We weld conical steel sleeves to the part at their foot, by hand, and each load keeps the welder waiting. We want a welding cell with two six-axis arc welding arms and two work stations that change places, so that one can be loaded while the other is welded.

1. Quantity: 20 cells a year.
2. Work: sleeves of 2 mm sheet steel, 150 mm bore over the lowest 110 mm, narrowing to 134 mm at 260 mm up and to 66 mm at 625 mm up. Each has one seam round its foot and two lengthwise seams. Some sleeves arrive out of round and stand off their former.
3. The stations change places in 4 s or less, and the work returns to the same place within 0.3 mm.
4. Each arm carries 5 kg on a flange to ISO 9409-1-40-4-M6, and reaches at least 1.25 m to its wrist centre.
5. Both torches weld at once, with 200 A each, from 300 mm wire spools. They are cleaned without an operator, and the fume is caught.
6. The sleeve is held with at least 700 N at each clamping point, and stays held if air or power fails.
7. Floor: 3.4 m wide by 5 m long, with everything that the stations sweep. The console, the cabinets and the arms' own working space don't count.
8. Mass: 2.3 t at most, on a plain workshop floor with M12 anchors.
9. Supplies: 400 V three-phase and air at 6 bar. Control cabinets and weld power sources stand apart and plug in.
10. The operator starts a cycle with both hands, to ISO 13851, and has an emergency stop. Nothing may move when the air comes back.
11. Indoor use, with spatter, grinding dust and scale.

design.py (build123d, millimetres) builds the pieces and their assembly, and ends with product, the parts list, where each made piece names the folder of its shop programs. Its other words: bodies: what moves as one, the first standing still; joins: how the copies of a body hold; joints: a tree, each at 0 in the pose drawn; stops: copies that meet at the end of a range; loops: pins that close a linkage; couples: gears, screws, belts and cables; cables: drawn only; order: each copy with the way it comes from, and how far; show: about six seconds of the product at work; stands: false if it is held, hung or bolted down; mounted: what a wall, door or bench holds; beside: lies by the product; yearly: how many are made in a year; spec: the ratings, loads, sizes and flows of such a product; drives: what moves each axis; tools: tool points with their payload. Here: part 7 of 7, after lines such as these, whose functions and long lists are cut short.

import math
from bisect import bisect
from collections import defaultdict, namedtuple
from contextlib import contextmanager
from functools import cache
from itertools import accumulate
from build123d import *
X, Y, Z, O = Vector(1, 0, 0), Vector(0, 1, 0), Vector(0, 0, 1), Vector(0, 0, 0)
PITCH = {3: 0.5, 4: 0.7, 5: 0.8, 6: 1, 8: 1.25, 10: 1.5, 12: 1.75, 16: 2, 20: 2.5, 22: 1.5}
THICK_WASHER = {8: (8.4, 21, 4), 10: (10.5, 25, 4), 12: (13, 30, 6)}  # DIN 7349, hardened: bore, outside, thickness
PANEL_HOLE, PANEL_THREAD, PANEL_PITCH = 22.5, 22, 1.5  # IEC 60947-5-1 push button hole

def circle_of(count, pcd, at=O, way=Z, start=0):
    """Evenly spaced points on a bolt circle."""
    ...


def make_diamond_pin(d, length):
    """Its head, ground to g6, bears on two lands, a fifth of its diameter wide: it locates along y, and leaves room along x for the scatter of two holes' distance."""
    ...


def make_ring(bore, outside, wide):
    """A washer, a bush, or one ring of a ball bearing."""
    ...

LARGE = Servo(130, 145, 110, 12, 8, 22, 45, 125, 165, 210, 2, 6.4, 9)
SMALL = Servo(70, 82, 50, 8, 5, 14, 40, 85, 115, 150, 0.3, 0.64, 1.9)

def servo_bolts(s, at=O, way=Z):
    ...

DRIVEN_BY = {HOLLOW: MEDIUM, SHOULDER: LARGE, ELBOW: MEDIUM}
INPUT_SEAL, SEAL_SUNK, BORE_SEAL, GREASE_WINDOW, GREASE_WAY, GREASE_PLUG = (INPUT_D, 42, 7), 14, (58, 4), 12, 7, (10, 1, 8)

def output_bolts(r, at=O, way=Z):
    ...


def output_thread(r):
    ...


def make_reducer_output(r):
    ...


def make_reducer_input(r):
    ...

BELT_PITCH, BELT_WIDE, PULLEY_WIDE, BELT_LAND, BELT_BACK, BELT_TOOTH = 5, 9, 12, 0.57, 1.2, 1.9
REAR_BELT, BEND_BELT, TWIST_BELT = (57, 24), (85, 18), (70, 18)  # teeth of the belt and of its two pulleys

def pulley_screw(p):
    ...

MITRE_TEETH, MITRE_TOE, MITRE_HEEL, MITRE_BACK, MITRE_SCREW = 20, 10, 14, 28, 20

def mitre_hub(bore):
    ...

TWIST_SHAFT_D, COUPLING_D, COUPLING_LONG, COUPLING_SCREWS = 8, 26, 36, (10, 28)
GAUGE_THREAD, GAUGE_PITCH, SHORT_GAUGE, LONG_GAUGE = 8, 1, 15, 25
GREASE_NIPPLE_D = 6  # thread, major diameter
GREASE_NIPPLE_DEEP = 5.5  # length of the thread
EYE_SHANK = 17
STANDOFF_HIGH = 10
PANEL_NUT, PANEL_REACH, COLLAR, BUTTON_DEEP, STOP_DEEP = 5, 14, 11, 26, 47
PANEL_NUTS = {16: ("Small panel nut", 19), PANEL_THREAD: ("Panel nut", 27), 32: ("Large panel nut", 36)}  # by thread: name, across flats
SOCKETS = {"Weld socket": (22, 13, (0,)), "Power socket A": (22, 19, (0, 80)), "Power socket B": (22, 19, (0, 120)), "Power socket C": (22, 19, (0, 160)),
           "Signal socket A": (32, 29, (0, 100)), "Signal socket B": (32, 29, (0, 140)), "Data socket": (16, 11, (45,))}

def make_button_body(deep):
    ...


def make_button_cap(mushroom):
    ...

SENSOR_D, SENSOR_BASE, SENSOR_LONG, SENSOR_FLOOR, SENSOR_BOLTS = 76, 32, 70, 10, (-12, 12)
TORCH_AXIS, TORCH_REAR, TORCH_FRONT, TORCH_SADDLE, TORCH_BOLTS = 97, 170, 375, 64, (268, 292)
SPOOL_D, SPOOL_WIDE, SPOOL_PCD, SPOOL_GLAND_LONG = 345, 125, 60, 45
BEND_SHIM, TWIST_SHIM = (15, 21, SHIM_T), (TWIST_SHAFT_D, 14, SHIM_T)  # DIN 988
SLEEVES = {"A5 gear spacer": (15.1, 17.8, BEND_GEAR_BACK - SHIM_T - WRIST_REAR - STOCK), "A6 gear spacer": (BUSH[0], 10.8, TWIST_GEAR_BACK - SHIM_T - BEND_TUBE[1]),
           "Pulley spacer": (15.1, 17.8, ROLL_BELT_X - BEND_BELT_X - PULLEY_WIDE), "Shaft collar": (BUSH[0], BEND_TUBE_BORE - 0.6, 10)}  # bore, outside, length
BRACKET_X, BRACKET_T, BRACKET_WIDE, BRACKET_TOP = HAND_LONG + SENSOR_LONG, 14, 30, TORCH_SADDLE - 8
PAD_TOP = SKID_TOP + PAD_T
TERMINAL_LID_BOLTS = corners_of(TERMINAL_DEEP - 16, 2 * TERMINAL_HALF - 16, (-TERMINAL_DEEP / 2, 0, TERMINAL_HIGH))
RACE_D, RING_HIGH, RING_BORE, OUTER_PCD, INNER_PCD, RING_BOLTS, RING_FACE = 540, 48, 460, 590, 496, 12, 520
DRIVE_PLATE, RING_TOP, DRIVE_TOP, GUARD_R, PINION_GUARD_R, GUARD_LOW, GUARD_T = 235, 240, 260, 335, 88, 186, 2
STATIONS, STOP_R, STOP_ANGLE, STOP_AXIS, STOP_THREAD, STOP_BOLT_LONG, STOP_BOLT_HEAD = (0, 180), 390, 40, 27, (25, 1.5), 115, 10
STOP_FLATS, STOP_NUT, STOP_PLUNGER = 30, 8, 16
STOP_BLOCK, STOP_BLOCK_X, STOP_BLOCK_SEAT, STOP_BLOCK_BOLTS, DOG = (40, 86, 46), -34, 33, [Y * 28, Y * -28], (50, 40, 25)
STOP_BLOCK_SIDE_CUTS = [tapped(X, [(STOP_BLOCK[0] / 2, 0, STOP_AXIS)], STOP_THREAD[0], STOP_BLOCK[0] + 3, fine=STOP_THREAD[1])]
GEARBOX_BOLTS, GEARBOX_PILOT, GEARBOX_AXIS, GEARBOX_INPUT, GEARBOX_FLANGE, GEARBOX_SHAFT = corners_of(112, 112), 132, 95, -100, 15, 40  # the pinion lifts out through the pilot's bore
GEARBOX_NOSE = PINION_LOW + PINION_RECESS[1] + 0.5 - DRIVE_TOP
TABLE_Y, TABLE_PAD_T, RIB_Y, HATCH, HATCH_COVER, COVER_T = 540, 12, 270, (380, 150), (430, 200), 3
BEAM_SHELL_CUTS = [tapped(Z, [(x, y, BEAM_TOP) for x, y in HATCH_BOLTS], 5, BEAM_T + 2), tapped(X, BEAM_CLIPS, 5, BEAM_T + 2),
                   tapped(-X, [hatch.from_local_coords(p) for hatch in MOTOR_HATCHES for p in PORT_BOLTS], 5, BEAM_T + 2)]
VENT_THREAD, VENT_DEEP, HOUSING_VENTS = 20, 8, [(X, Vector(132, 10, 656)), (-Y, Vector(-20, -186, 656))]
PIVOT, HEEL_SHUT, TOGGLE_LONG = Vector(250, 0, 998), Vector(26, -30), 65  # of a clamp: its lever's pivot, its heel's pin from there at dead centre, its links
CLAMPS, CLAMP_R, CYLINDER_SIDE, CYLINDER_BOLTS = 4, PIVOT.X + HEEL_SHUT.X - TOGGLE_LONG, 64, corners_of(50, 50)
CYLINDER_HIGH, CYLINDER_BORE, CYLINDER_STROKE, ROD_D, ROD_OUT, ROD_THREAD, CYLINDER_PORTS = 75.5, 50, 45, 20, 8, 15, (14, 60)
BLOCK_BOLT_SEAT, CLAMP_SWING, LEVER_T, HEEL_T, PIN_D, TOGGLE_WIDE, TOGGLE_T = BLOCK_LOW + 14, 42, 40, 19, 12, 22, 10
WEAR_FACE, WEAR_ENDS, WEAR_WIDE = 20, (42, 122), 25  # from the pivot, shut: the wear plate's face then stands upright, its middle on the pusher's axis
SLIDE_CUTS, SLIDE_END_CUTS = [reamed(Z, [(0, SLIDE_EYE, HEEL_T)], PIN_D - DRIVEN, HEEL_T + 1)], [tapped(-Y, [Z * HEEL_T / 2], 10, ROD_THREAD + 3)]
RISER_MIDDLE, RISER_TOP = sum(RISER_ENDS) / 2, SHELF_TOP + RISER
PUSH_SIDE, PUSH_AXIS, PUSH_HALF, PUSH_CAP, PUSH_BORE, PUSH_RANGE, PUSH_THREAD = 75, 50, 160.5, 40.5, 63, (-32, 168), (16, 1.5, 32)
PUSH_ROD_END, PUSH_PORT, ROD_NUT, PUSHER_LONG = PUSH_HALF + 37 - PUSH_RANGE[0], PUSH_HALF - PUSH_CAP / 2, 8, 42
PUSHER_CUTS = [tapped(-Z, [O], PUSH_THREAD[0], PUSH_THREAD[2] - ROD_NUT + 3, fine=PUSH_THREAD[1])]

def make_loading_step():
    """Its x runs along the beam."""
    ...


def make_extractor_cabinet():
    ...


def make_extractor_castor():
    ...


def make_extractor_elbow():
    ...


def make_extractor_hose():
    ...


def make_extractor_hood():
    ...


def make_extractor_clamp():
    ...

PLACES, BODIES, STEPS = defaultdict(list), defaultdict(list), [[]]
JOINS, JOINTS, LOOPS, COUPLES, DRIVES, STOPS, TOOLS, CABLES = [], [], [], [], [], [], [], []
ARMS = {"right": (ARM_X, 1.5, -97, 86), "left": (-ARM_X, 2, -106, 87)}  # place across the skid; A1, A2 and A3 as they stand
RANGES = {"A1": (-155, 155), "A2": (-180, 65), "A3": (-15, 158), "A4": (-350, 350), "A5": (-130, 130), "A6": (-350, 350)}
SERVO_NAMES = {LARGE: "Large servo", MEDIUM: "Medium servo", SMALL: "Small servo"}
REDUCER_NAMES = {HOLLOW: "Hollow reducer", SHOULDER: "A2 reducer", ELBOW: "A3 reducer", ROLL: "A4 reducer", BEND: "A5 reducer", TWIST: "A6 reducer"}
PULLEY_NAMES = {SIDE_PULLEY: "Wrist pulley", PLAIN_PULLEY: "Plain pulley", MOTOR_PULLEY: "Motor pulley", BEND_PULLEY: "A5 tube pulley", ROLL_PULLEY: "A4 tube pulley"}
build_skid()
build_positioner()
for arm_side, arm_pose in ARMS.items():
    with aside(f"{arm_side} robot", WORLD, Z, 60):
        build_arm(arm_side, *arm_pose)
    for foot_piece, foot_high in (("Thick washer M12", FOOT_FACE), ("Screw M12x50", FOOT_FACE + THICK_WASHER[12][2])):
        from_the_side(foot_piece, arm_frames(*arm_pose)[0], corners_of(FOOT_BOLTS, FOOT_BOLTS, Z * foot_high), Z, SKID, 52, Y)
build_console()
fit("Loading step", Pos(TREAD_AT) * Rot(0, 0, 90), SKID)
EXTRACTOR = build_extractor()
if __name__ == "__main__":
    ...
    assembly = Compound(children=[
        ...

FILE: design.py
        *[place * make_button_cap(True) for place in PLACES["Start cap"]],  # Start cap
        *[place * make_button_cap(False) for place in PLACES["Stop cap"]],  # Stop cap
        *[place * make_button_body(STOP_DEEP) for place in PLACES["Emergency stop body"]],  # Emergency stop body
        *[place * make_button_cap(True) for place in PLACES["Emergency stop cap"]],  # Emergency stop cap
        *[place * make_button_cap(False) for place in PLACES["Reset cap"]],  # Reset cap
        *[place * make_loading_step() for place in PLACES["Loading step"]],  # Loading step
        *[place * make_extractor_cabinet() for place in PLACES["Extractor cabinet"]],  # Extractor cabinet
        *[place * make_extractor_elbow() for place in PLACES["Extractor elbow"]],  # Extractor elbow
        *[place * make_extractor_hose() for place in PLACES["Extractor hose"]],  # Extractor hose
        *[place * make_extractor_hood() for place in PLACES["Extractor hood"]],  # Extractor hood
        *[place * make_extractor_clamp() for place in PLACES["Extractor clamp"]],  # Extractor clamp
        *[place * make_extractor_castor() for place in PLACES["Extractor castor"]],  # Extractor castor
    ])


# ================================================================ the pieces
STEEL, CAST, STEEL_GRAMS = "mild steel S235", "aluminium A356", 0.0078  # a cubic millimetre
GREY, PALE, CREAM, ORANGE, BLACK, OILED = "#70787f paint", "#d4d6e0 paint", "#d9d8cc paint", "#e0602a paint", "#17191b paint", "#8e9460 oiled steel"
MADE = [  # material, finish, pieces
    (STEEL, GREY, ["Side rail", "Socket rail", "Cross rail", "Foot plate", "Pedestal flange", "Pedestal tube", "Pedestal top", "Outrigger foot", "Outrigger", "Post seat", "Post flange", "Post", "Cable tray", "Tray bracket"]),
    (STEEL, "#92969e paint", ["Side deck", "Hatch deck", "Middle deck", "Deck hatch", "Loading step"]),
    (STEEL, OILED, ["Corner pad", "Arm pad", "Outrigger pad", "Beam pad", "Table pad"]),
    ("wear steel 450 HB", OILED, ["Wear plate"]),
    ("wear steel 450 HB", "blackened steel", ["A2 washer ring", "A3 washer ring"]),
    ("structural steel S355", "blackened steel", ["Stop pin", "Toggle link"]),
    (STEEL, PALE, ["Drive plate", "Beam hub", "Beam shell", "Beam floor", "Beam rib", "End rib", "Hub plate", "Cable hanger", "Hatch cover", "Motor hatch", "Side box", "Box end", "Box foot", "End pad", "End foot", "End post", "Shelf", "Outer gusset", "Inner gusset",
                   "Drum", "Drum foot", "Drum top", "Clamp lever", "Jaw plate", "Stop dog", "Valve tab", "Setting lug"]),
    (STEEL, CREAM, ["Ring guard", "Pinion guard", "Guard floor"]),
    (STEEL, "#e8eae4 paint", ["Console top", "Console wall", "Button hood", "Hood back", "Console floor", "Console stand", "Console base"]),
    (STEEL, BLACK, ["Lower band", "Upper band", "Junction hood", "Junction front", "Junction rim", "Junction lid", "Socket panel", "Spool bracket", "Feeder bracket", "Riser"]),
    (STEEL, "blackened steel", ["Table plate", "Table hub", "Table disc", "Stand foot", "Stand tube", "Stand head", "Clamp block", "Clamp lid", "Stop block", "Nut bar", "Union collar"]),
    (STEEL, "bright steel", ["Brush track"]),
    ("stainless steel 304", "bright steel", ["Jaw shim"]),
    ("steel C45", "bright steel", ["A4 drive tube", "A5 drive tube", "A6 drive shaft", "Cross shaft", "Cartridge", "Tool flange", "Mandrel", "Pinion", "Clamp slide", *SLEEVES]),
    ("steel C45", "blackened steel", ["Pusher"]),
    (CAST, ORANGE, ["Base", "Column", "Link", "Arm housing", "Wrist housing", "Swing frame"]),
    (CAST, "aluminium", ["Table housing"]),
    ("aluminium 6061-T6", ORANGE, ["Wrist adapter"]),
    ("aluminium 6061-T6", BLACK, ["Motor plate", "Motor spacer"]),
    ("aluminium 6061-T6", "aluminium", ["Torch bracket"]),
    ("PA12", ORANGE, ["Wrist cover", "Shoulder lid", "Elbow lid"]),
    ("PA12", "black plastic", ["Conduit guide"]),
    ("brass C360", "brass", ["Jaw"]),
    ("brass C260", "brass", ["Cheek"]),
    ("phenolic laminate", "black plastic", ["Insulator", "Isolating disc", "Isolating sleeve"]),
    ("copper", "copper", ["Slip ring"]),
    ("rubber EPDM", "black rubber", ["Junction gasket"]),
    ("FR4", "green plastic", ["Resolver board"])]
PIECES = {name: {"folder": name.lower().replace(" ", "_"), "material": material, "finish": finish} for material, finish, names in MADE for name in names}


def thread(m, start, way, long, male=False, fine=0):
    return {"male": male, "d": m, "pitch": fine or PITCH[m], "from": list(Vector(start)), "to": list(Vector(start) + way * long)}


PIECES["Deck hatch"]["folder"] = PIECES["Motor hatch"]["folder"]
PIECES["Clamp slide"]["threads"] = [thread(10, Z * HEEL_T / 2, Y, SLIDE_END_CUTS[0].depth)]
PIECES["Stop block"]["threads"] = [thread(STOP_THREAD[0], STOP_BLOCK_SIDE_CUTS[0].points[0], -X, STOP_BLOCK[0], fine=STOP_THREAD[1])]
PIECES["Pusher"]["threads"] = [thread(PUSH_THREAD[0], O, Z, PUSHER_CUTS[0].depth, fine=PUSH_THREAD[1])]

def bought(what, *parts):
    """Each part: name, finish, material, grams, and its threads."""
    for name, finish, material, grams, *threads in parts:
        PIECES[name] = {"bought": what, "finish": finish, "material": material, "grams": round(grams), **({"threads": threads} if threads else {})}


for name in PLACES:
    kind, _, size = name.rpartition(" ")
    if standard := {"Screw": "ISO4762", "Button screw": "ISO7380", "Set screw": "ISO4026", "Dowel": "ISO2338", "Lock nut": "ISO10511", "Washer": "ISO7089"}.get(kind):
        PIECES[name] = {"bought": f"{standard} {size}", "finish": "blackened steel" if kind.lower().endswith("screw") else "bright steel"}
    if kind == "Diamond pin":
        d, long = map(int, size.split("x"))
        bought(f"hardened diamond locating pin {d} x {long}, with a round shank to press in", (name, "bright steel", "hardened steel", STEEL_GRAMS * make_diamond_pin(d, long).volume))
    if kind == "Grommet":
        hole, wall = map(int, size.split("x"))
        PIECES[name] = {"bought": f"rubber grommet for a {hole} mm hole, {wall} mm panel", "material": "rubber", "finish": "black rubber", "grams": round(hole * (wall + 6) / 130), "flexible": True}
PIECES["Rod nut"] = {"bought": "ISO4035 M16x1.5", "finish": "zinc steel"}
PIECES["Setting nut"] = {"bought": "ISO4035 M10", "finish": "zinc steel"}
for number in (6800, 6802):
    PIECES.update({f"Bearing {number} {ring} ring": {"bought": f"BEARING {number}"} for ring in ("outer", "inner")})
bought("ball bearing 6807-2RS, 35 x 47 x 7", ("Bearing 6807 outer ring", "bright steel", "bearing steel", 19), ("Bearing 6807 inner ring", "bright steel", "bearing steel", 11))
for s, name in SERVO_NAMES.items():
    bought(f"AC servo motor, {s.side} flange, 400 V, {s.kw} kW, {s.torque} N m, with thermal protector, 24 V spring brake and resolver",
           *[(f"{name} {part}", finish, "steel", 1000 * s.kg * share) for part, finish, share in (("stator", BLACK, 0.52), ("rotor", "bright steel", 0.23), ("brake", BLACK, 0.18), ("resolver", BLACK, 0.07))])
for r, name in REDUCER_NAMES.items():
    kind = "cycloidal reducer with angular-contact main bearings" if r in DRIVEN_BY else "strain wave reducer with crossed roller bearing"
    bought(f"{'hollow ' * bool(r.bore)}{kind}, {r.outside} outside, {r.ratio} to 1, {r.torque} N m", (f"{name} case", "blackened steel", "alloy steel", 480 * r.kg), (f"{name} main bearing", "bright steel", "bearing steel", 80 * r.kg),
           (f"{name} lip seal", "black rubber", "rubber NBR", 2 + r.kg), (f"{name} output", "bright steel", "alloy steel", min(400 * r.kg, STEEL_GRAMS * make_reducer_output(r).volume), *[thread(r.out_m, p, -Z, output_thread(r)) for p in output_bolts(r, Z * r.out)]),
           (f"{name} input", "bright steel", "alloy steel", STEEL_GRAMS * make_reducer_input(r).volume))
    rings = [f"{name} O-ring"] * (r in DRIVEN_BY) + [f"{name} bore seal", f"{name} centre O-ring"] * bool(r.offset)
    bought(PIECES[f"{name} case"]["bought"], *[(ring, "black rubber", "rubber NBR", 2) for ring in rings])
bought("radial shaft seal DIN 3760 A, 30 x 42 x 7", ("Input seal", "black rubber", "rubber FKM", 8))
bought("screw plug DIN 906, M10 x 1", ("Grease plug", "zinc steel", "steel", 3, thread(GREASE_PLUG[0], O, -Z, GREASE_PLUG[2], True, GREASE_PLUG[1])))
for m, (bore, outside, t) in THICK_WASHER.items():
    bought(f"hardened thick washer DIN 7349, {bore} x {outside} x {t}", (f"Thick washer M{m}", "blackened steel", "hardened steel", STEEL_GRAMS * make_ring(bore, outside, t).volume))
for p, name in PULLEY_NAMES.items():
    bought(f"timing pulley HTD 5M, {p.teeth} teeth, 9 mm belt, bore {p.bore}, {'two' if p.flange else 'no'} flanges", (name, "aluminium", "aluminium 6061", 1.5 * p.teeth + p.hub_long, thread(4, (p.bore / 2, 0, pulley_screw(p)), X, 5.5)))
for teeth, name in ((REAR_BELT[0], "Motor belt"), (BEND_BELT[0], "A5 belt"), (TWIST_BELT[0], "A6 belt")):
    bought(f"timing belt HTD 5M, 9 wide, endless, {teeth * BELT_PITCH} long", (name, "black rubber", "rubber", teeth / 5))
    PIECES[name]["flexible"] = True
for bore in (8, 10, 15):
    bought(f"hardened mitre gear, module 1.5, 20 teeth, bore {bore}", (f"Mitre gear bore {bore}", "bright steel", "hardened steel", 35, thread(4, (bore / 2, 0, MITRE_SCREW), X, (mitre_hub(bore) - bore) / 2)))
bought("bellows coupling 14 to 8, 2 N m, 0.5 of end float each way", ("Coupling", "aluminium", "aluminium 6061", 40, *[thread(4, (d / 2, 0, z), X, 6) for z, d in zip(COUPLING_SCREWS, (SMALL.shaft, TWIST_SHAFT_D))]))
bought("sintered bronze bush 8 x 11 x 12", ("Bush", "bronze", "sintered bronze", 4))
bought("sintered bronze bush 8 x 10 x 10", ("Steady bush", "bronze", "sintered bronze", 2))
bought("slotted belt tensioner with an 18 x 10 needle roller", ("Tensioner slide", "zinc steel", "steel", 22), ("Tensioner roller", "bright steel", "bearing steel", 14))
for name, (bore, outside, t) in (("A5 gear shim", BEND_SHIM), ("A6 gear shim", TWIST_SHIM)):
    PIECES[name] = {"bought": f"shim ring DIN 988, {bore} x {outside} x {t}", "finish": "bright steel", "material": "spring steel"}
bought("wrapped steel bush with a PTFE lining, 12 x 14 x 20", ("Pivot bush", "bronze", "bronze", 6))
bought("wrapped steel bush with a PTFE lining, 12 x 14 x 10", ("Link bush", "bronze", "bronze", 3))
bought("sealed needle track roller NATR 10 PP, 10 x 30 x 15, 8.4 kN static", ("Track roller", "bright steel", "bearing steel", 64))
bought("insulating glass-epoxy bush for M6, 8 x 8, with an 18 flange", ("Jaw bush", "black plastic", "phenolic laminate", 1))
bought("split rubber cable clamp bush 44, for 16 and 10 mm", ("Harness clamp", "black rubber", "rubber", 20))
bought("split sealing grommet for a 44 mm hole, 2 mm panel, for 16 and 10 mm", ("Harness seal", "black rubber", "rubber", 10))
PIECES["Harness seal"]["flexible"] = True
bought("cable guide tube 47 x 43 x 95", ("Harness sleeve", "white plastic", "PA6", 30))
bought("insulating glass-epoxy bush for M10, 13 x 52, with a 36 flange", ("Isolating bush", "black plastic", "phenolic laminate", 9))
bought("hardened clamping washer 10.5 x 36 x 5", ("Table washer", "blackened steel", "hardened steel", 36))
bought("zirconia dowel pin 12 x 60", ("Ceramic dowel", "white plastic", "ceramic", 41))
bought("rubber blanking plug for an 18 mm hole", ("Key hole plug", "black rubber", "rubber NBR", 3))
bought("rubber blanking plug for a 44 mm hole", ("Service plug", "black rubber", "rubber NBR", 12))
bought("vent plug M20 x 1.5 with filter", ("Vent plug", "#23305a plastic", "PA6", 6, thread(VENT_THREAD, O, -Z, VENT_DEEP, True, PANEL_PITCH)))
bought("cable tie 4.8 x 120, nylon", ("Cable tie", "white plastic", "PA6", 1))
PIECES["Cable tie"]["flexible"] = True
bought("grease nipple M6, DIN 71412 A, straight", ("Grease nipple", "zinc steel", "steel", 3, thread(GREASE_NIPPLE_D, O, -Z, GREASE_NIPPLE_DEEP, True)))
bought("polyurethane buffer sleeve 40 x 36, to grip a 20 pin, 90 Shore A", ("Stop buffer", "#c4303c plastic", "TPU", 41))
bought("hydraulic shock absorber M25 x 1.5, 25 stroke, 230 J, 400 J in an emergency, 0.1 to 1.2 m/s, with guided plunger, hardened stop sleeve and position switch, 24 V",
       ("Stop bolt", "blackened steel", "hardened steel", 380, thread(STOP_THREAD[0], Z * -STOP_BOLT_HEAD, -Z, STOP_BOLT_LONG - STOP_BOLT_HEAD, True, STOP_THREAD[1])))
bought("thin lock nut M25 x 1.5, 30 across flats", ("Stop nut", "zinc steel", "steel", 18, thread(STOP_THREAD[0], O, Z, STOP_NUT, fine=STOP_THREAD[1])))
for name, reach in (("Long gauge", LONG_GAUGE), ("Short gauge", SHORT_GAUGE)):
    bought(f"mastering gauge cartridge M8 x 1, {reach} long, with cap", (name, "white plastic", "steel", 6 + reach / 3, thread(GAUGE_THREAD, O, -Z, reach, True, GAUGE_PITCH)))
bought("split rubber cable clamp bush 64 with a collar, for eight leads", ("Beam cable clamp", "black rubber", "rubber", 45))
bought("split rubber cable clamp bush 64, for eight leads", ("Tray clamp", "black rubber", "rubber", 40))
bought("distribution box for seven M12 plugs, 24 V 4 A, IP67", ("Signal box", "#e0c020 plastic", "PA6", 350))
bought("air manifold G3/8 with three push-in outlets", ("Air manifold", "aluminium", "aluminium", 600))
bought("bare ring terminal 6 mm2, M5", ("Earth lug", "tin", "copper, tinned", 2))
bought("polyurethane stop buffer 24 x 14, M6", ("Buffer", "white plastic", "steel", 12, thread(6, O, -Z, 8, True)))
bought("eye bolt DIN 580 M10", ("Eye bolt", "zinc steel", "steel", 93, thread(10, O, -Z, EYE_SHANK, True)))
bought("hexagon standoff M3 x 10, male and female", ("Standoff", "brass", "brass", 2, thread(3, O, -Z, 6, True), thread(3, Z * STANDOFF_HIGH, -Z, 7)))
PANEL_MALE = thread(PANEL_THREAD, O, -Z, PANEL_REACH, True)
for m, (name, across) in PANEL_NUTS.items():
    bought(f"panel nut M{m} x 1.5", (name, "nickel", "brass", across / 3, thread(m, O, Z, PANEL_NUT, fine=PANEL_PITCH)))
for name, what, finish, material, grams in (
        ("Weld socket", "weld return panel socket 35-50, insulated, 300 A", "black plastic", "brass", 110), ("Data socket", "M12 data panel socket, 5 poles, 60 V, 4 A", "nickel", "zinc", 30),
        *[(f"Power socket {code}", f"circular motor panel socket, 7 poles and earth, 630 V, 30 A, key {code}", "nickel", "zinc", 60) for code in "ABC"],
        *[(f"Signal socket {code}", f"circular signal panel socket, 37 poles, 60 V, 5 A, key {code}", "nickel", "zinc", 110) for code in "AB"]):
    bought(f"{what}, M{SOCKETS[name][0]} x 1.5", (name, finish, material, grams, thread(SOCKETS[name][0], O, -Z, PANEL_REACH, True, PANEL_PITCH)))
bought("rectangular bulkhead connector size 16 B, 32 crimp poles and earth, 500 V, 16 A", ("Motor socket", "grey paint", "aluminium", 260))
bought("steel terminal box 500 x 120 x 110, IP66, drilled, with seven cable glands", ("Terminal box", "#d4d6d2 paint", "steel", 3200, *[thread(5, p, -Z, 11) for p in TERMINAL_LID_BOLTS]))
bought("gasketed lid 500 x 120 of the terminal box", ("Terminal lid", "#d4d6d2 paint", "steel", 930))
bought("air service unit G3/8: coupling, lockable shut-off valve, filter-regulator, two-channel safety exhaust valve 24 V with soft start, pressure switch", ("Air service unit", "aluminium", "aluminium", 2800))
bought("lockable air shut-off valve for 10 mm hose, panel mount M22 x 1.5", ("Air valve", "black plastic", "aluminium", 180, PANEL_MALE))
bought("22 mm push button with contact block, 24 V 4 A", ("Button body", "chrome", "zinc", 45, PANEL_MALE), ("Start cap", "#12785a plastic", "PA6", 10), ("Stop cap", "#c4303c plastic", "PA6", 3), ("Reset cap", "#f0963c plastic", "PA6", 3))
bought("emergency stop button 22 mm, 40 mm head, twist release, 2 NC, 24 V 4 A", ("Emergency stop body", "chrome", "zinc", 60, PANEL_MALE), ("Emergency stop cap", "#e8464e plastic", "PA6", 10))
bought("torch collision sensor, ISO 9409-1-40-4-M6, 24 V", ("Collision sensor base", "aluminium", "aluminium", 330), ("Collision sensor head", "#1494b8 paint", "aluminium", 350, *[thread(6, (0, y, SENSOR_LONG), -Z, 14) for y in SENSOR_BOLTS]))
bought("robot MAG torch 350 A with holder", ("Torch body", "#1494b8 plastic", "PA6", 520), ("Torch holder", "aluminium", "aluminium", 230, *[thread(6, (x, 0, BRACKET_TOP), Z, 13) for x in TORCH_BOLTS]),
       ("Torch neck", "#a89478 paint", "brass", 260), ("Torch nozzle", "nickel", "copper", 90))
bought("four-roll robot wire feeder, 42 V, 1.5 to 24 m/min", ("Feeder body", BLACK, "aluminium", 7200), ("Feeder lid", "#c42a3c plastic", "PA6", 800))
bought("wire spool case with braked hub for a 300 mm spool", ("Spool case", "#222527 plastic", "PP", 3000, *[thread(8, p, Z, 16) for p in circle_of(3, SPOOL_PCD)]), ("Spool gland", "white plastic", "PA6", 14))
bought("torch cleaning station with reamer, sprayer and wire cutter, 24 V, 6 bar", ("Cleaner body", "#1468b0 paint", "aluminium", 7000), ("Cleaner head", "aluminium", "aluminium", 4000), ("Cleaner cutter", "#8a9c9e paint", "steel", 3000),
       ("Cleaner knob", "#d81e3c plastic", "PA6", 6))
bought("filter-regulator G1/4 with gauge and shut-off, on its bracket", ("Regulator", BLACK, "aluminium", 200), ("Regulator knob", "#d81e3c plastic", "PA6", 12))
bought("ball slewing ring, 540 race, external gear module 5, 128 teeth", ("Slewing ring outer", "blackened steel", "alloy steel", 31000),
       ("Slewing ring inner", "blackened steel", "alloy steel", 25000, *[thread(12, p, -Z, 24) for p in circle_of(RING_BOLTS, INNER_PCD, Z * (RING_TOP - PAD_TOP), start=15)]))
bought("right-angle planetary gearbox, 50 to 1, 320 N m", ("Gearbox case", "grey paint", "cast iron", 11000, *[thread(8, p, Y, 18) for p in servo_bolts(LARGE, (0, GEARBOX_INPUT, GEARBOX_AXIS), Y)]),
       ("Gearbox shaft", "bright steel", "alloy steel", 2500, thread(10, Z * GEARBOX_NOSE, Z, 25)), ("Gearbox input", "bright steel", "alloy steel", 400))
bought("large washer ISO7093 M6, 18 x 1.6", ("Wide washer", "zinc steel", "steel", 3))
bought("shaft end washer 11 x 50 x 4", ("End washer", "zinc steel", "steel", 58))
bought("fieldbus valve island, 24 V, two separately switched supply zones, each with two 5/3 valves with exhausting centre; one spare, 24 inputs", ("Valve island", "aluminium", "aluminium", 1100))
bought("two-passage rotary air union with a 12-way slip ring, 24 V 2 A", ("Air union stem", "aluminium", "aluminium", 500), ("Air union sleeve", "aluminium", "aluminium", 200))
bought("two sprung copper-graphite weld return brushes 40 x 30, 400 A, in an insulated holder", ("Brush holder", "black plastic", "brass", 1700), ("Brush", "copper", "copper", 300))
bought("compact air cylinder 50 x 45, 64 square, inside thread M10, elastic end cushions for 0.9 J, with speed valves that throttle in and out, each way set by itself, and a two-point magnetic switch 24 V", ("Clamp cylinder", BLACK, "aluminium", 510), ("Clamp switch", "black plastic", "PA6", 1),
       ("Clamp speed valve", "black plastic", "PA6", 6), ("Clamp piston", "chrome", "steel", 190, thread(10, Z * (CYLINDER_HIGH + ROD_OUT), -Z, ROD_THREAD)))
bought("air cylinder ISO 15552, 63 x 200, on feet, with speed valves that throttle in and out, each way set by itself, and two magnetic switches 24 V", ("End cylinder", "aluminium", "aluminium", 2600), ("Speed valve", "#3c96dc plastic", "PA6", 6),
       ("End cylinder switch", "black plastic", "PA6", 1), ("End cylinder rod", "chrome", "steel", 900, thread(PUSH_THREAD[0], (0, -PUSH_ROD_END, PUSH_AXIS), -Y, PUSH_THREAD[2], True, PUSH_THREAD[1])))
bought("mobile welding fume extractor with arm and hood", ("Extractor cabinet", "#0e5470 paint", "steel", 92000), ("Extractor elbow", "#6e3440 paint", "steel", 7000), ("Extractor hose", "#1c628c plastic", "PVC", 7000), ("Extractor hood", "#3a4048 plastic", "PP", 1500),
       ("Extractor clamp", "zinc steel", "steel", 90), ("Extractor castor", "black rubber", "steel", 900))

NEAR_CLAMPS = [f"near table clamp {k + 1}" for k in range(CLAMPS)]


def both_arms(a1, a2, a3, a4, a5, a6):
    """A pose of the right arm, in its controller's degrees, and the mirrored one of the left arm."""
    return {f"{side} {axis}": value * (hand if axis in ("A1", "A4", "A6") else 1) - now
            for (side, (_, *stands)), hand in zip(ARMS.items(), (1, -1)) for axis, value, now in zip(RANGES, (a1, a2, a3, a4, a5, a6), (*stands, 0, 0, 0))}


PUSH_HOME = RISER_MIDDLE - PUSH_ROD_END - ROD_NUT - PUSHER_LONG - TABLE_Y - PIVOT.X - WEAR_FACE - 0.1  # the pusher meets the wear plate of a shut clamp
APPROACH = both_arms(-3, -110.5, 101, -53, 37.5, 25)
SHOW = [
    {"move": {name: CYLINDER_STROKE for name in NEAR_CLAMPS}, "seconds": 0.5},
    {"move": {"near pusher": PUSH_HOME}, "seconds": 0.5},
    {"move": {"near pusher": PUSH_RANGE[0], "swing": 180, **APPROACH}, "seconds": 2.8},
    {"move": both_arms(-15.9, -100, 103.2, -54.6, 19.1, 25), "seconds": 0.4},  # 15 mm of wire reach the sleeve
    {"move": {"near table": 180}, "seconds": 2, "steady": True},  # the girth seam, a half for each torch
    {"move": both_arms(-14.3, -97.8, 95.2, -51.2, 24.9, 25), "seconds": 0.3, "steady": True},  # the two long seams
    {"move": both_arms(-12.9, -94.8, 85.9, -48.6, 30.9, 25), "seconds": 0.3, "steady": True},
    {"move": APPROACH, "seconds": 0.4}]

product = {
    "name": "Dual robot welding cell",
    "yearly": 20,
    "pieces": PIECES,
    "bodies": dict(BODIES),
    # Screws in the arms, drives and clamps are of class 10.9, and set with threadlocker. The main ones on castings have hardened washers or rings, and press 110 MPa at most; the
    # castings are heat treated to T6. The inner rings of the wrist's bearings and the tool flange's pin are transition fits, listed as "press"
    "joins": JOINS,
    # The controller keeps the arms, which have their whole ranges, off the deck, the extractor and each other, and turns a table only when its pusher's switch reports it back.
    # Zeros: A2 to A5 by gauge and notch; A1, A6 and the tables by their marks, which give the motor's turn, and the resolver within it; the swing by its stops.
    "joints": JOINTS,
    "stops": STOPS,
    "loops": LOOPS,
    # A4 also turns A5 and A6, and A5 turns A6, by the reciprocal of their reducers' ratios; the controller cancels that, and the ratios leave it out
    "couples": COUPLES,
    "drives": DRIVES,
    "tools": TOOLS,
    # The controller, the two weld power sources and the fence with its light curtain stand apart; the leads end at the sockets.
    # 400 V motor rail, from the controller's fused servo amplifiers through two safety contactors in series, one amplifier for each motor, each with two-channel safe torque off:
    #   A2 and swing 2 kW (4.5 A, 13 A peak), A1, A3 and tables 1.1 kW (2.6 A, 8 A peak), A4 to A6 0.3 kW (0.9 A, 3 A peak).
    #   Each arm: 32-pole socket (16 A a pin: 18 phases, 12 brake cores, 2 for the thermal protectors), 16 mm harness with 1.5 mm2 cores to A1 to A3 and 0.5 mm2 to the rest.
    #   Positioner: a socket with a key of its own in the terminal box (30 A a pin) and a 12 mm lead with 1.5 mm2 cores for each motor.
    # Earth: from the motor socket to a lug in each arm's base; from the controller to a lug on the skid, and from there to one in the beam; a core to each motor and to the console's lug.
    # 24 V 20 A brake rail, from the controller's brake outputs: 15 brakes of 0.8 A take 12 A, by two cores of each motor's power lead; without it the springs brake.
    # 24 V 4 A signal rail, from the controller: each arm's resolver board (0.6 A, fused; it excites the six resolvers through the 10 mm harness, keeps their
    #   turn counts and answers over RS-485), collision sensor (6 mm lead, safety input). By signal socket A: the three positioner resolvers, and the bus of the
    #   valve island, whose inputs read the pushers' switches (4) and, through the unions' slip rings, the clamps' (16). By signal socket B and the signal box: the stop bolts'
    #   switches (safety inputs), the pressure switch, the cleaners' switches and the console.
    # 24 V 2 A valve rail, through both safety contactors: the exhaust valve's two coils, the cleaners' (2 each) and, by a safe output for each station, the valve island's (0.1 A each).
    # Two safety zones. The light curtain guards the loading station alone: it takes torque and brake release from the swing and the outer table, and cuts that station's
    #   valves, so its pusher and its clamps are vented. The stop bolts' switches tell the safety controller which table is the outer one. The arms, which safe position monitoring keeps behind
    #   the beam's axis, weld on at the inner table, whose clamps keep their air. While the beam is on neither stop, the curtain acts as the emergency stop.
    # Console: two-hand start, which shuts the outer clamps, and stop and reset, on safety inputs. The emergency stop's two break contacts, like the fence's gate, drop both contactors,
    #   the brake rail, the valve rail and the enable of both power sources: motors, feeders and arcs stop, and the exhaust valve vents the cell. The clamps stay shut, past their
    #   centres. After any loss of pressure the controller holds the valve island's valves at their exhausting centres until the next two-hand start.
    # 42 V 5 A for each feeder, 200 A weld current and gas for each torch: from its power source, in the 36 mm conduit and the 32 mm torch cable.
    #   The 400 A return through mandrel, stand, disc and track (their machined joint faces are left bare), the copper ring, two brushes (17 A/cm2)
    #   and two 50 mm2 leads of 200 A, each to a weld socket of its own.
    # Air, 6 bar: all of it passes the service unit, whose shut-off locks the whole cell out. From there by the manifold to each cleaner's regulator, and by the beam's own
    #   shut-off valve to the valve island: two lines to each pusher, and two through each rotary union to its four clamps. It runs only in hoses and bought units.
    "cables": CABLES,
    "order": STEPS[0],
    "show": SHOW,
    "stands": False,
    "mounted": [f"Foot plate-{k + 1}" for k in range(4)] + ["Console base-1", "Loading step-1"],  # by floor anchors, which the site supplies
    "beside": EXTRACTOR,  # it stands on its own castors and has its own mains lead
    "spec": {"grams": 1925000,  # an estimate: two arms of 127 kg, skid 650, positioner 800, extractor 110, the rest 115
             "volts": 400,
             "mates": [["Tool flange-1", "PCD 40"], ["Tool flange-2", "PCD 40"]],
             "loads": [{"in": "Clamp cylinder-1", "bar": 6}, {"in": "End cylinder-1", "bar": 6}]},
}
